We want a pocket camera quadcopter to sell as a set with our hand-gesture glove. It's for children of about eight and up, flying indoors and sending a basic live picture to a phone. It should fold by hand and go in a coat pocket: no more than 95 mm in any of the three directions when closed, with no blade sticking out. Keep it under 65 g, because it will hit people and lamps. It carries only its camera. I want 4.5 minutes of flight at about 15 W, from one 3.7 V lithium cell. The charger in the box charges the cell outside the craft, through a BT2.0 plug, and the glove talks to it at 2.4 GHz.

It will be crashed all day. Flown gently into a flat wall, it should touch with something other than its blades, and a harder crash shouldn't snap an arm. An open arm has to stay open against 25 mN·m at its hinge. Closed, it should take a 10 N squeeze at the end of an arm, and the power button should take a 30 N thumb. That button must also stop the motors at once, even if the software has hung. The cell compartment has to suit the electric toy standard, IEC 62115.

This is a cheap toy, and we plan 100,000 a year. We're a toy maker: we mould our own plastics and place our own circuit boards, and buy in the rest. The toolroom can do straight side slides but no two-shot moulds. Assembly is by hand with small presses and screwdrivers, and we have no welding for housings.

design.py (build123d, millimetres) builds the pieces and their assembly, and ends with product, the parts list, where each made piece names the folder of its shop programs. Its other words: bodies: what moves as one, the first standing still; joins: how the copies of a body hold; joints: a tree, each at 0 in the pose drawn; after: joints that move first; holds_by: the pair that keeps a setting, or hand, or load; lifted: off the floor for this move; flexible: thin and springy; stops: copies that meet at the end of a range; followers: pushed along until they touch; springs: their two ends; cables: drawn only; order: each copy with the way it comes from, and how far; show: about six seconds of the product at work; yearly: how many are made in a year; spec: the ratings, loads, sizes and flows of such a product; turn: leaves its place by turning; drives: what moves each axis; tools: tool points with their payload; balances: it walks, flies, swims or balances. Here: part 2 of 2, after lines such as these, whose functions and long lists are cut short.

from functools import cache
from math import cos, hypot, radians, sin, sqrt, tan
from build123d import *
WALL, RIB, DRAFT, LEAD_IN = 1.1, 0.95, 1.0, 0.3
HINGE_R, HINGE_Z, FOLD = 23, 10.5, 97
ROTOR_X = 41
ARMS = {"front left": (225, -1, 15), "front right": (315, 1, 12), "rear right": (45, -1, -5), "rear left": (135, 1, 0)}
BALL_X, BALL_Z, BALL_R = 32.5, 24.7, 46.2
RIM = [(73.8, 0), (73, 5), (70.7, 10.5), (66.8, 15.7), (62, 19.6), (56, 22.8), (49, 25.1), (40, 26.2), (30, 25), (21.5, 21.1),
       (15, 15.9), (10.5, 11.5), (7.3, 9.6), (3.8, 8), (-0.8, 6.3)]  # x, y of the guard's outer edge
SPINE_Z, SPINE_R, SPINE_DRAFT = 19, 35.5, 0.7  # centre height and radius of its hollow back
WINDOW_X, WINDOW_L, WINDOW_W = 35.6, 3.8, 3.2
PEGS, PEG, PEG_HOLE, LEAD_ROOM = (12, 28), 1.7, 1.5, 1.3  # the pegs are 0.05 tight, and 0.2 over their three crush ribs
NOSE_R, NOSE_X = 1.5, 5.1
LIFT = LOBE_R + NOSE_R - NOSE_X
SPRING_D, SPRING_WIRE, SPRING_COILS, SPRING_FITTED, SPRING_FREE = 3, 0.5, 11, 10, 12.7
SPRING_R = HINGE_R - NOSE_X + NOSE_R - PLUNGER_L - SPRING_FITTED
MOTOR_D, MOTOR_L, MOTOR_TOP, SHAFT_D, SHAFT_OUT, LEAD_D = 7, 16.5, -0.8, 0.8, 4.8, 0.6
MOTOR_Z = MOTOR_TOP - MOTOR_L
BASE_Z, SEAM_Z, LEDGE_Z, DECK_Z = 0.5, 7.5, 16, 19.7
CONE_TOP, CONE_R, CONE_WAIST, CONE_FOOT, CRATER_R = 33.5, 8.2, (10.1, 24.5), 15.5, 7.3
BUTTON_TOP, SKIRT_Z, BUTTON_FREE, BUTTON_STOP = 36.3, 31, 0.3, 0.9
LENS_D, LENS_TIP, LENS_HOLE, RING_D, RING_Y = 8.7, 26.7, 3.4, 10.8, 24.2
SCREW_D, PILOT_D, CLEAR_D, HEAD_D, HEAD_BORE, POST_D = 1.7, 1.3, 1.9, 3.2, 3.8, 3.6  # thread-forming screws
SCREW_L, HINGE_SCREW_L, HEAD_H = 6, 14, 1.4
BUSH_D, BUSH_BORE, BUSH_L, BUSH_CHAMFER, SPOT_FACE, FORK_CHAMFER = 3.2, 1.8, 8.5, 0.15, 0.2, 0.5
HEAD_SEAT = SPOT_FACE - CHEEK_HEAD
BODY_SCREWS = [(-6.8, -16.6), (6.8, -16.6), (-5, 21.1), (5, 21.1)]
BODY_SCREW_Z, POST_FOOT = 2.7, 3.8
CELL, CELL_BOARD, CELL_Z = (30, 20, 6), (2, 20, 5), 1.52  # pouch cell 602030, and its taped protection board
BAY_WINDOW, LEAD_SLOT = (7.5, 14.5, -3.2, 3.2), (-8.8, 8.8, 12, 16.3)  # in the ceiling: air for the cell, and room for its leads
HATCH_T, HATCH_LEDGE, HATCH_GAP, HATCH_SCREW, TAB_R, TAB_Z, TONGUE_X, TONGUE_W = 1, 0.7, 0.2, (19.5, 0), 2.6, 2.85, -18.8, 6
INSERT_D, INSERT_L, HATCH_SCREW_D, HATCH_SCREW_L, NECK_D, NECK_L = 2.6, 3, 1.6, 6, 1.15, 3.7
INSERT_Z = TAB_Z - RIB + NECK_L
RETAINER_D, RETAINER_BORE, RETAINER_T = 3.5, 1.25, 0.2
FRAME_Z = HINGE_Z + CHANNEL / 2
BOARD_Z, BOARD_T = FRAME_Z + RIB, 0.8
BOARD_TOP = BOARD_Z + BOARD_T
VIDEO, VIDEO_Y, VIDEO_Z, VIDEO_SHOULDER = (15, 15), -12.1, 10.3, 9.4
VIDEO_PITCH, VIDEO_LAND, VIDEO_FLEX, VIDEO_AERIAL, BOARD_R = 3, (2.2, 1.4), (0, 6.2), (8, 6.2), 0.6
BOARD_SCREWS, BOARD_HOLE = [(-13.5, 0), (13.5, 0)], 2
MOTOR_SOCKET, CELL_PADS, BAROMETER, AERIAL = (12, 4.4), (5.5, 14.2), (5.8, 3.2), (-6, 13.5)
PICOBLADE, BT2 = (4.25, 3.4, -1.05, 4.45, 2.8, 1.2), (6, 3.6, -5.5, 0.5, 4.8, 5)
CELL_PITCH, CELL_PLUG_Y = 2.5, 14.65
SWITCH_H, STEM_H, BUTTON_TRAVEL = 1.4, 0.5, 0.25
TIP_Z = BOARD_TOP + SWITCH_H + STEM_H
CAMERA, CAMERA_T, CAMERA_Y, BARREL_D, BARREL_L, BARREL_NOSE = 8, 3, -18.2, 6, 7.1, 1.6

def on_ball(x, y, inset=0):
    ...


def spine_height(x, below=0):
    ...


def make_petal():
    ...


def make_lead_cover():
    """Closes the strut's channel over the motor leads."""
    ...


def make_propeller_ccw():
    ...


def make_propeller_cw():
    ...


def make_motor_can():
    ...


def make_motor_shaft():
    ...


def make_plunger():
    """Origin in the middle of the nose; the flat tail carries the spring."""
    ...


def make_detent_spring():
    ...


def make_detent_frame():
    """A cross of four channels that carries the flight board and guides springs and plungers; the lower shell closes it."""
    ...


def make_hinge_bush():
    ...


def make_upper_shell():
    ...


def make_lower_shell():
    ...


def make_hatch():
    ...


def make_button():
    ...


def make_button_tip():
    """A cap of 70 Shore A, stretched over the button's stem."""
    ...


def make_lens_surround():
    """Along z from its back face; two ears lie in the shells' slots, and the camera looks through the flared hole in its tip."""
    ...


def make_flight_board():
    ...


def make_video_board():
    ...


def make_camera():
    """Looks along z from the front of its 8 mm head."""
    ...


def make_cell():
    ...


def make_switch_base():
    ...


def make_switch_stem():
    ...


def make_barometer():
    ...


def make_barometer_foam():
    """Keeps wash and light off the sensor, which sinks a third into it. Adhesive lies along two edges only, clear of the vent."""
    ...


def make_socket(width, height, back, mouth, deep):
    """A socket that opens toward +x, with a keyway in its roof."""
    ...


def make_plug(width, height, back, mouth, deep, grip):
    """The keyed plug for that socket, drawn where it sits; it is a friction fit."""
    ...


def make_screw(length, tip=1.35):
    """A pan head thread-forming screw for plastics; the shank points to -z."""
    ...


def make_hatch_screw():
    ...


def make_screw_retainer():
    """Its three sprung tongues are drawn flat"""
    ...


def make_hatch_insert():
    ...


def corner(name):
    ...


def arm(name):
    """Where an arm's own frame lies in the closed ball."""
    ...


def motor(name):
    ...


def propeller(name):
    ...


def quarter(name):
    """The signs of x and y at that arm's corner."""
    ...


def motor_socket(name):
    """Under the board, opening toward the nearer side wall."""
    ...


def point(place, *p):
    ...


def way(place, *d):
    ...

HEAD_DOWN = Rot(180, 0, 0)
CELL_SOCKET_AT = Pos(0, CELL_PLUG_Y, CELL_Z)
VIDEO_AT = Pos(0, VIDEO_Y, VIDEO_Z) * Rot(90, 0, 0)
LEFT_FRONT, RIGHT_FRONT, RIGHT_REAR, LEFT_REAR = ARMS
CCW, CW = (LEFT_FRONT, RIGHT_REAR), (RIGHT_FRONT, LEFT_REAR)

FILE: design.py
if __name__ == "__main__":
    can, shaft, screw = make_motor_can(), make_motor_shaft(), make_screw(SCREW_L)
    assembly = Compound(children=[
        Pos() * make_lower_shell(),  # Lower shell-1
        Pos() * make_upper_shell(),  # Upper shell-1
        Pos() * make_hatch(),  # Hatch-1
        Pos() * make_button(),  # Button-1
        Pos(0, 0, TIP_Z) * make_button_tip(),  # Button tip-1
        Pos(0, CAMERA_Y - RIB, SEAM_Z) * Rot(90, 0, 0) * make_lens_surround(),  # Lens surround-1
        Pos() * make_detent_frame(),  # Detent frame-1
        *[corner(name) * Pos(HINGE_R - NOSE_X, 0, HINGE_Z) * make_plunger() for name in ARMS],  # Plunger
        *[corner(name) * Pos(SPRING_R, 0, HINGE_Z) * Rot(0, 90, 0) * make_detent_spring() for name in ARMS],  # Detent spring
        *[corner(name) * Pos(HINGE_R, HEAD_SEAT, HINGE_Z) * Rot(90, 0, 0) * make_screw(HINGE_SCREW_L, 0.45) for name in ARMS],  # Hinge screw
        *[corner(name) * Pos(HINGE_R, -BUSH_L / 2, HINGE_Z) * Rot(-90, 0, 0) * make_hinge_bush() for name in ARMS],  # Hinge bush
        *[arm(name) * make_petal() for name in ARMS],  # Petal
        *[arm(name) * make_lead_cover() for name in ARMS],  # Lead cover
        *[motor(name) * can for name in CCW],  # Motor CCW
        *[motor(name) * shaft for name in CCW],  # Motor shaft CCW
        *[motor(name) * can for name in CW],  # Motor CW
        *[motor(name) * shaft for name in CW],  # Motor shaft CW
        propeller(LEFT_FRONT) * make_propeller_ccw(),  # White propeller CCW-1
        propeller(RIGHT_FRONT) * make_propeller_cw(),  # White propeller CW-1
        propeller(RIGHT_REAR) * make_propeller_ccw(),  # Dark propeller CCW-1
        propeller(LEFT_REAR) * make_propeller_cw(),  # Dark propeller CW-1
        Pos(0, 0, BOARD_Z) * make_flight_board(),  # Flight board-1
        Pos(0, 0, BOARD_TOP) * make_switch_base(),  # Switch base-1
        Pos(0, 0, BOARD_TOP) * make_switch_stem(),  # Switch stem-1
        Pos(*BAROMETER, BOARD_TOP) * make_barometer(),  # Barometer-1
        Pos(*BAROMETER, BOARD_TOP) * make_barometer_foam(),  # Barometer foam-1
        *[motor_socket(name) * make_socket(*PICOBLADE[:5]) for name in ARMS],  # Motor socket
        *[motor_socket(name) * make_plug(*PICOBLADE) for name in ARMS],  # Motor plug
        CELL_SOCKET_AT * make_socket(*BT2[:5]),  # Cell socket-1
        CELL_SOCKET_AT * make_plug(*BT2),  # Cell plug-1
        VIDEO_AT * make_video_board(),  # Video board-1
        Pos(0, CAMERA_Y, SEAM_Z) * Rot(90, 0, 0) * make_camera(),  # Camera-1
        Pos(0, 0, CELL_Z) * make_cell(),  # Cell-1
        *[Pos(*at, FRAME_Z) * HEAD_DOWN * screw for at in BOARD_SCREWS],  # Board screw
        *[Pos(*at, BODY_SCREW_Z) * HEAD_DOWN * screw for at in BODY_SCREWS],  # Body screw
        Pos(*HATCH_SCREW, INSERT_Z + INSERT_L) * make_hatch_insert(),  # Hatch insert-1
        Pos(*HATCH_SCREW, TAB_Z - RIB) * HEAD_DOWN * make_hatch_screw(),  # Hatch screw-1
        Pos(*HATCH_SCREW, TAB_Z) * make_screw_retainer(),  # Screw retainer-1
    ])


# ---------------------------------------------------------------- product
def copies(name):
    """The copies that belong to one arm."""
    n, hand = list(ARMS).index(name) + 1, "CCW" if name in CCW else "CW"
    pair = (CCW if name in CCW else CW).index(name) + 1
    return {**{piece: f"{piece}-{n}" for piece in ("Petal", "Lead cover", "Plunger", "Detent spring", "Hinge screw", "Hinge bush", "Motor socket", "Motor plug")},
            "Motor": f"Motor {hand}-{pair}", "Shaft": f"Motor shaft {hand}-{pair}", "Propeller": f"{'White' if 'front' in name else 'Dark'} propeller {hand}-1"}


def motor_lead(name, k):
    """Lead k of a motor: out of the pod, under the cover, past the hinge screw, and in a slack loop to its plug.
    Plus (white or red) ends on pin 1, VBAT: the outer pin of J1 and J3, and the inner one of J2 and J4."""
    at, side, (sx, sy) = arm(name), ARMS[name][1], quarter(name)
    y, groove, z = side * 1.2, side * (1.9 + LEAD_D * k), HINGE_Z + 0.6 + LEAD_D * k
    under_cover = [((x, y, spine_height(x, RIB + 0.35 + LEAD_D * k)), (spine_height(x, RIB) - SPINE_Z, 0, BALL_X - x)) for x in (PEGS[1], 20, PEGS[0])]
    in_arm = [((ROTOR_X - 0.6, side * (k - 0.5) * 1.1, MOTOR_Z), (-1, 0, -1)), ((ROTOR_X - 2.8, side * (k * 0.6 - 0.1), MOTOR_Z - 1.2), (-1, 0, 0)),
              ((WINDOW_X - 1.5, side * (0.5 + LEAD_D * k), MOTOR_Z - 0.8), (-1, side * 0.1, 0.2)), *under_cover,
              ((5.6, groove, spine_height(5.6, 1.7)), (-0.7, 0, 0.7)), ((2.4, groove, -2.8), (-0.5, 0, 0.9)), ((1.85, groove, 1), (-0.35, 0, 1))]
    plug = (MOTOR_SOCKET[0] + PICOBLADE[3] + PICOBLADE[5], MOTOR_SOCKET[1] + 0.625 * (1 - 2 * k), BOARD_Z - PICOBLADE[1] / 2)
    loop = (8.6 - plug[1]) / 2
    in_hull = [((15.2, 11.1, z), (0, -1, 0)), ((17.8, 8.6, z), (1, 0, 0)), ((19.4, 8.6, z), (1, 0, 0)), ((19.4 + loop, 8.6 - loop, z), (0, -1, 0)),
               ((19.4, *plug[1:]), (-1, 0, 0)), (plug, (-1, 0, 0))]
    flip = lambda v: [sx * v[0], sy * v[1], v[2]]
    return {"d": LEAD_D, "finish": (("white", "black") if name in CCW else ("blue", "red"))[k] + " plastic",
            "through": [[name, point(at, *p), way(at, *d)] for p, d in in_arm] + [["body", flip(p), flip(d)] for p, d in in_hull]}


def in_body(d, colour, *points):
    return {"d": d, "finish": f"{colour} plastic", "through": [["body", list(p), list(direction)] for p, direction in points]}


def cell_leads(colour, side):
    """AWG 22. The cell's own lead and the board's flying lead each loop up through the ceiling; plug and socket hang 10 mm clear of the belly to be parted."""
    y, z, end, bend = CELL_PLUG_Y + side * CELL_PITCH / 2, CELL_Z + BT2[1] / 2, -BT2[2], 3
    near, far, pad = LEAD_SLOT[2] + 1.15 + side / 2, LEAD_SLOT[3] - 1.15 + side / 2, CELL_PADS[1] + side * CELL_PITCH / 2
    return [in_body(1, colour, ((-11 - side, CELL[1] / 2, 6.3), (1, 1.1, 0)), ((-5.5, near, 6.6), (1, 0, 0.15)), ((end, near, z + 2 * bend), (1, 0, 0)),
                    ((end + bend, (near + y) / 2, z + bend), DOWN), ((end, y, z), (-1, 0, 0))),
            in_body(1, colour, ((-end, y, z), (-1, 0, 0)), ((-end - bend, (far + y) / 2, z + bend), UP), ((-end, far, z + 2 * bend), (1, 0, 0)),
                    ((CELL_PADS[0] - bend, (far + pad) / 2, BOARD_Z - bend), (1, 0, 0)), ((CELL_PADS[0], pad, BOARD_Z), UP))]


def arm_steps(name):
    c, up, side = copies(name), way(arm(name), 0, 0, 1), way(corner(name), 0, -1, 0)
    return [{"group": f"{name} arm", "steps": [{"put": [c["Petal"]]}, {"put": [c["Hinge bush"]], "from": side, "travel": 25},
                                               {"put": [c["Motor"], c["Shaft"]], "from": up, "travel": 25},
                                               {"put": [c["Lead cover"]], "from": up, "travel": 25}, {"put": [c["Propeller"]], "from": up, "travel": 10}]},
            {"put": [f"@{name} arm"], "from": way(corner(name), 1, 0, 0), "travel": 50},
            {"put": [c["Hinge screw"]], "from": side, "travel": 25},
            {"put": [c["Motor plug"]], "path": [[quarter(name)[0] * 3, 0, 0], [0, 0, -15]]}]


def detent_steps(name):
    c = copies(name)
    return [{"group": f"{name} detent", "steps": [{"put": [c["Plunger"]]}, {"put": [c["Detent spring"]], "from": way(corner(name), -1, 0, 0), "travel": 12}]},
            {"put": [f"@{name} detent"], "from": way(corner(name), 1, 0, 0), "travel": 25}]


def moulded(folder, finish="#2c2c2f plastic", material="ABS"):
    return {"folder": folder, "material": material, "finish": finish}


def bought(name, finish, material, grams):
    return {"bought": name, "finish": finish, "material": material, "grams": grams}


UP, DOWN = [0, 0, 1], [0, 0, -1]
MOTOR_NAME = "coreless DC motor 0716 3.7 V 2 A, 17000 rpm/V, 0.7 ohm, 0.8 mm shaft"
SWITCH_NAME = "tactile switch KMR2 4.2 x 2.8 x 1.9, 3 N, with return dome"
TAPPING = {"bought": f"TAPPING {SCREW_D}x{SCREW_L}", "finish": "nickel steel"}
FOLDS, ROTORS = [f"{name} fold" for name in ARMS], [f"{name} rotor" for name in ARMS]
VIDEO_FACE = VIDEO_Y - BOARD_T

product = {
    "name": "Ball-folding camera quadcopter",
    "yearly": 100000,
    "pieces": {
        "Lower shell": moulded("lower_shell"), "Upper shell": moulded("upper_shell"), "Hatch": moulded("hatch"),
        "Detent frame": moulded("detent_frame"), "Petal": moulded("petal", material="PA6"), "Lead cover": moulded("lead_cover"),
        "Button": moulded("button", "silver paint"), "Button tip": moulded("button_tip", "black rubber", "TPE"),
        "Lens surround": moulded("lens_surround", "dark grey clear", "PC"),
        "Plunger": moulded("plunger", "#202022 plastic", "acetal (POM)"),
        "White propeller CCW": moulded("propeller_ccw", "white plastic", "PA6"), "White propeller CW": moulded("propeller_cw", "white plastic", "PA6"),
        "Dark propeller CCW": moulded("propeller_ccw", "#38383b plastic", "PA6"), "Dark propeller CW": moulded("propeller_cw", "#38383b plastic", "PA6"),
        "Detent spring": {"folder": "detent_spring", "material": "spring steel", "finish": "steel"},
        "Hinge bush": {"folder": "hinge_bush", "material": "aluminium 6061-T6", "finish": "aluminium"},
        "Barometer foam": {"folder": "barometer_foam", "material": "foam", "finish": "black foam"},
        "Flight board": {"folder": "flight_board", "material": "FR4", "finish": "green"},
        "Video board": {"folder": "video_board", "material": "FR4", "finish": "blue"},
        **{f"Motor {hand}": bought(f"{MOTOR_NAME} {hand}", "chrome", "steel", 2.5) for hand in ("CCW", "CW")},
        **{f"Motor shaft {hand}": bought(f"{MOTOR_NAME} {hand}", "steel", "steel", 0.08) for hand in ("CCW", "CW")},
        "Switch base": bought(SWITCH_NAME, "steel", "PA6", 0.04), "Switch stem": bought(SWITCH_NAME, "black plastic", "PA6", 0.01),
        "Barometer": bought("barometric pressure sensor BMP280", "steel", "steel", 0.01),
        "Motor socket": bought("PicoBlade header 53048-0210, 2 pins at 1.25, 2 A", "ivory plastic", "PA6", 0.07),
        "Motor plug": bought("PicoBlade plug 51021-0200, 2 pins at 1.25, 2 A", "ivory plastic", "PA6", 0.04),
        "Cell socket": bought("BT2.0 battery connector on a flying lead, two 1 mm pins, 9 A", "white plastic", "PA6", 0.2),
        "Cell plug": bought("BT2.0 battery connector, the cell's half, two 1 mm sleeves, 9 A", "white plastic", "PA6", 0.25),
        "Camera": bought("camera module GC0310 0.3 MP 8 x 8, 2.8 V 0.1 W, on a flat cable", "black plastic", "PC", 0.5),
        "Cell": bought("lithium polymer pouch cell 602030 3.7 V 300 mAh 30 C with protection board and thermistor", "aluminium", "aluminium", 7.5),
        "Hinge screw": {"bought": f"thread-forming pan head screw for plastics {SCREW_D} x {HINGE_SCREW_L}, blunt end", "finish": "nickel steel", "material": "steel",
                        "threads": [{"male": True, "d": SCREW_D, "pitch": -0.6, "from": [0, 0, 0], "to": [0, 0, -HINGE_SCREW_L]}]},
        "Board screw": TAPPING, "Body screw": TAPPING,
        "Hatch insert": {"bought": f"INSERT M{HATCH_SCREW_D}x{INSERT_L}", "finish": "brass"},
        "Hatch screw": {"bought": f"captive pan head screw M{HATCH_SCREW_D} x {HATCH_SCREW_L}, necked, cross recess", "finish": "nickel steel", "material": "steel",
                        "threads": [{"male": True, "d": HATCH_SCREW_D, "pitch": 0.35, "from": [0, 0, -NECK_L], "to": [0, 0, -HATCH_SCREW_L]}]},
        "Screw retainer": {"bought": f"push-on retaining washer for a captive M{HATCH_SCREW_D} screw, {RETAINER_D} x {RETAINER_T}",
                           "finish": "blackened steel", "material": "spring steel", "flexible": True},
    },
    "bodies": {
        "body": ["Lower shell-1"],
        "button": ["Button-1", "Button tip-1"], "switch": ["Switch stem-1"],
        **{name: [copies(name)[piece] for piece in ("Petal", "Lead cover", "Motor")] for name in ARMS},
        **{f"{name} propeller": [copies(name)["Shaft"], copies(name)["Propeller"]] for name in ARMS},
        **{f"{name} plunger": [copies(name)["Plunger"]] for name in ARMS},
    },
    "joins": [
        *[[copies(name)[a], copies(name)[b], "press"] for name in ARMS
          for a, b in (("Motor", "Petal"), ("Lead cover", "Petal"), ("Shaft", "Propeller"), ("Motor plug", "Motor socket"))],
        *[[part, "Flight board-1", "solder"] for part in ("Switch base-1", "Barometer-1", "Video board-1", *[copies(name)["Motor socket"] for name in ARMS])],
        ["Cell plug-1", "Cell socket-1", "press"], ["Button tip-1", "Button-1", "press"], ["Barometer foam-1", "Flight board-1", "glue"],
        ["Hatch insert-1", "Lower shell-1", "press"],  # set in hot, its knurl melting into the boss
    ],
    "joints": [
        *[{"name": f"{name} fold", "type": "hinge", "on": "body", "moves": name, "at": point(arm(name), 0, 0, 0), "axis": way(arm(name), 0, 1, 0),
           "range": [0, FOLD], "holds_by": [copies(name)["Plunger"], copies(name)["Petal"]], "lifted": True} for name in ARMS],
        *[{"name": f"{name} rotor", "type": "hinge", "on": name, "moves": f"{name} propeller", "at": point(motor(name), 0, 0, MOTOR_L),
           "axis": way(motor(name), 0, 0, 1 if name in CCW else -1), "after": {fold: FOLD for fold in FOLDS}} for name in ARMS],
        *[{"name": f"{name} detent", "type": "slide", "on": "body", "moves": f"{name} plunger", "at": point(corner(name), HINGE_R - NOSE_X, 0, HINGE_Z),
           "axis": way(corner(name), -1, 0, 0), "range": [0, round(LIFT, 2)]} for name in ARMS],
        {"name": "power", "type": "slide", "on": "body", "moves": "button", "at": [0, 0, CONE_TOP], "axis": DOWN, "range": [-BUTTON_FREE, BUTTON_STOP],
         "holds_by": ["Button tip-1", "Switch stem-1"]},
        {"name": "contact", "type": "slide", "on": "body", "moves": "switch", "at": [0, 0, BOARD_TOP], "axis": DOWN, "range": [0, BUTTON_TRAVEL],
         "holds_by": ["Switch stem-1", "Switch base-1"]},
    ],
    "stops": [
        *[{"joint": f"{name} fold", "at": at, "between": [copies(name)["Petal"], shell]} for name in ARMS for at, shell in ((0, "Upper shell-1"), (FOLD, "Lower shell-1"))],
        {"joint": "power", "at": -BUTTON_FREE, "between": ["Button tip-1", "Upper shell-1"]}, {"joint": "power", "at": BUTTON_STOP, "between": ["Button-1", "Upper shell-1"]},
        {"joint": "contact", "at": BUTTON_TRAVEL, "between": ["Switch stem-1", "Switch base-1"]},
    ],
    "followers": [{"joint": f"{name} detent", "between": [copies(name)["Plunger"], copies(name)["Petal"]], "toward": -1} for name in ARMS]
                 + [{"joint": "contact", "between": ["Switch stem-1", "Button tip-1"], "toward": -1}],
    "springs": [{"copy": copies(name)["Detent spring"], "from": ["body", point(corner(name), SPRING_R, 0, HINGE_Z)],
                 "to": [f"{name} plunger", point(corner(name), SPRING_R + SPRING_FITTED, 0, HINGE_Z)]} for name in ARMS],
    # Direct drive. The arms take back 15 % of the thrust. Hover at 60 g: 23,000 rpm, 0.80 mN m, 1.52 A. At the 2 A limit: 26,700 rpm, 1.07 mN m and 24 g a rotor.
    # With 0.08 ohm in cell and plug, the four give 95 g on a full cell and 89 g at 3.7 V: 1.6 and 1.5 times the weight, 1.35 and 1.26 after that loss.
    "drives": [{"joint": f"{name} rotor", "by": [copies(name)["Motor"], copies(name)["Shaft"]], "rated": 0.0008, "peak": 0.00105, "speed": 160000} for name in ARMS],
    "tools": [{"on": "Camera-1", "at": [0, -LENS_TIP, SEAM_Z], "payload_kg": 0}],
    "balances": True,
    # Rails: VBAT, 3.7 V from the cell (9 A) through its plug (9 A) and J5, about 4.5 A in hover and 8.3 A at most; the cell's own board cuts off a short or overheating.
    #        VSW, VBAT behind the power switch Q5, which a press of one second turns on and the controller then holds; 0.3 A.
    #        +3V0 from U5, 40 mA: controller U1, inertial sensor U2, barometer U3, radio U4, stop latch U6 and gates U7, all on the flight board.
    #        +3V3 and +2V8 of the video board from its own regulators, 0.25 A: video chip, and the camera by its flat cable.
    # Motors: Q1 to Q4 (5 A each) switch them on the low side, through J1 to J4 and two AWG 28 leads each (2 A). There are no brakes or encoders.
    #         The controller reads a shunt under each switch in every pulse, holds that motor to 2 A, and stops all four when one is blocked for 0.2 s.
    # Video board: VSW, ground and the phone's commands pass the soldered joint J6 and J7. Its six ground lands lead the heat into the flight board's planes,
    #              and air runs from the vents in the belly to the hinge slots: 0.9 W warms it by about 45 K. The cell has vents in the hatch and the ceiling.
    # Status lights: a green and a red LED on the flight board shine out through two holes in the deck; the barometer breathes through the hinge slots.
    # Stop: the button clears the latch U6, and the AND gates U7 then hold all four switches off, even if the controller hangs, until it arms the latch anew.
    #       On the radio's command or its loss the controller drops the gates, and pull-downs hold them off without it.
    "cables": [
        *[motor_lead(name, k) for name in ARMS for k in (0, 1)],
        *cell_leads("red", -1), *cell_leads("black", 1),
        in_body(0.15, "orange", ((0, CAMERA_Y + CAMERA_T - 0.2, SEAM_Z + CAMERA / 2), UP), ((0, VIDEO_FACE - 2.1, VIDEO_Z + VIDEO_FLEX[1] + 0.7), UP),
                ((0, VIDEO_FACE - 0.1, VIDEO_Z + VIDEO_FLEX[1] + 0.7), DOWN), ((0, VIDEO_FACE - 0.1, VIDEO_Z + VIDEO_FLEX[1]), DOWN)),
        # Wire aerials, each a quarter wave of 31 mm at 2.44 GHz: the radio's curls up inside the cone, the video board's runs under the deck's right edge.
        in_body(0.5, "grey", ((*AERIAL, BOARD_TOP), UP), ((-6.5, 11, 17.3), (-0.2, -1, 0.3)), ((-7.6, 2, 20), (-0.1, -1, 0.25)),
                ((-4.5, -5.5, 22), (0.8, -0.6, 0.2)), ((3, -6.2, 23.5), (0.85, 0.5, 0.1))),
        in_body(0.5, "grey", ((VIDEO_AERIAL[0], VIDEO_FACE, VIDEO_Z + VIDEO_AERIAL[1]), (0, -1, 0)), ((10, -14.6, 16.8), (1, 0, 0.3)), ((14, -12.4, 17.6), (0.7, 0.7, 0)),
                ((14.5, -6.5, 17.6), (-0.5, 1, 0)), ((10.8, -0.5, 18), (0, 1, 0)), ((12.8, 9, 18), (0.3, 1, 0))),
    ],
    "order": [
        {"put": ["Upper shell-1"]},
        {"put": ["Button-1"], "from": UP, "travel": 20},
        {"put": ["Button tip-1"], "from": DOWN, "travel": 25},
        {"group": "board", "steps": [
            {"put": ["Flight board-1"]},
            {"put": ["Switch base-1", "Switch stem-1"], "from": UP, "travel": 5},
            {"put": ["Barometer-1"], "from": UP, "travel": 5},
            {"put": [copies(name)["Motor socket"] for name in ARMS], "from": DOWN, "travel": 8},
            {"put": ["Video board-1"], "from": [0, -1, 0], "travel": 6},
            {"put": ["Barometer foam-1"], "from": UP, "travel": 5}]},
        {"group": "eye", "steps": [{"put": ["Camera-1"]}, {"put": ["Lens surround-1"], "from": [0, -1, 0], "travel": 8}]},
        # the camera hangs on its flat cable, so one hand sets it in its pocket as the other sets the boards down
        {"put": ["@board", "@eye"], "from": DOWN, "travel": 20},
        {"put": ["Detent frame-1"], "from": DOWN, "travel": 15},
        {"put": ["Board screw-1", "Board screw-2"], "from": DOWN, "travel": 15},
        *[step for name in ARMS for step in detent_steps(name)],
        *[step for name in ARMS for step in arm_steps(name)],
        {"group": "base", "steps": [{"put": ["Lower shell-1"]}, {"put": ["Hatch insert-1"], "from": UP, "travel": 8}]},
        # the cell's socket hangs on its flying lead, and passes the ceiling's slot on edge as the base goes on
        {"put": ["@base"], "from": DOWN, "travel": 20},
        {"put": [f"Body screw-{n}" for n in (1, 2, 3, 4)], "from": DOWN, "travel": 10},
        {"group": "plug", "steps": [{"put": ["Cell socket-1"]}, {"put": ["Cell plug-1"], "from": [1, 0, 0], "travel": 8}]},
        {"put": ["@plug", "Cell-1"], "from": DOWN, "travel": 12},
        {"put": ["Screw retainer-1"], "from": DOWN, "travel": 6},  # it lies in its recess in the upturned body until the screw is driven through it
        {"put": ["Hatch-1"], "turn": {"at": [TONGUE_X, 0, BASE_Z + WALL], "axis": [0, 1, 0], "angle": 12}, "path": [[1.1, 0, -0.2], [0, 0, -10]]},
        {"put": ["Hatch screw-1"], "from": DOWN, "travel": 10},
    ],
    "show": [
        {"move": {fold: FOLD for fold in FOLDS}, "seconds": 1.5},
        {"move": {"power": BUTTON_STOP}, "seconds": 0.4},
        {"move": {"power": 0}, "light": True, "seconds": 0.2},
        {"move": {rotor: 3600 for rotor in ROTORS}, "seconds": 3, "steady": True},
        {"move": {fold: 0 for fold in FOLDS}, "seconds": 1.5},
    ],
    # Loads: the detents, a finger on the button, a knock on a guard.
    "spec": {"grams": 60, "volts": 3.7, "watts": 15, "run_hours": 0.075, "size": [82, 82, 83],
             "loads": [*[{"joint": fold, "newton_metres": 0.025} for fold in FOLDS], {"on": "Button-1", "newtons": 30, "way": DOWN, "at": [0, 0, BUTTON_TOP]},
                       {"on": "Petal-1", "newtons": 10, "way": way(arm(LEFT_FRONT), 0, 0, 1), "at": point(arm(LEFT_FRONT), *on_ball(RIM[0][0] - 1, 0))}]},
}
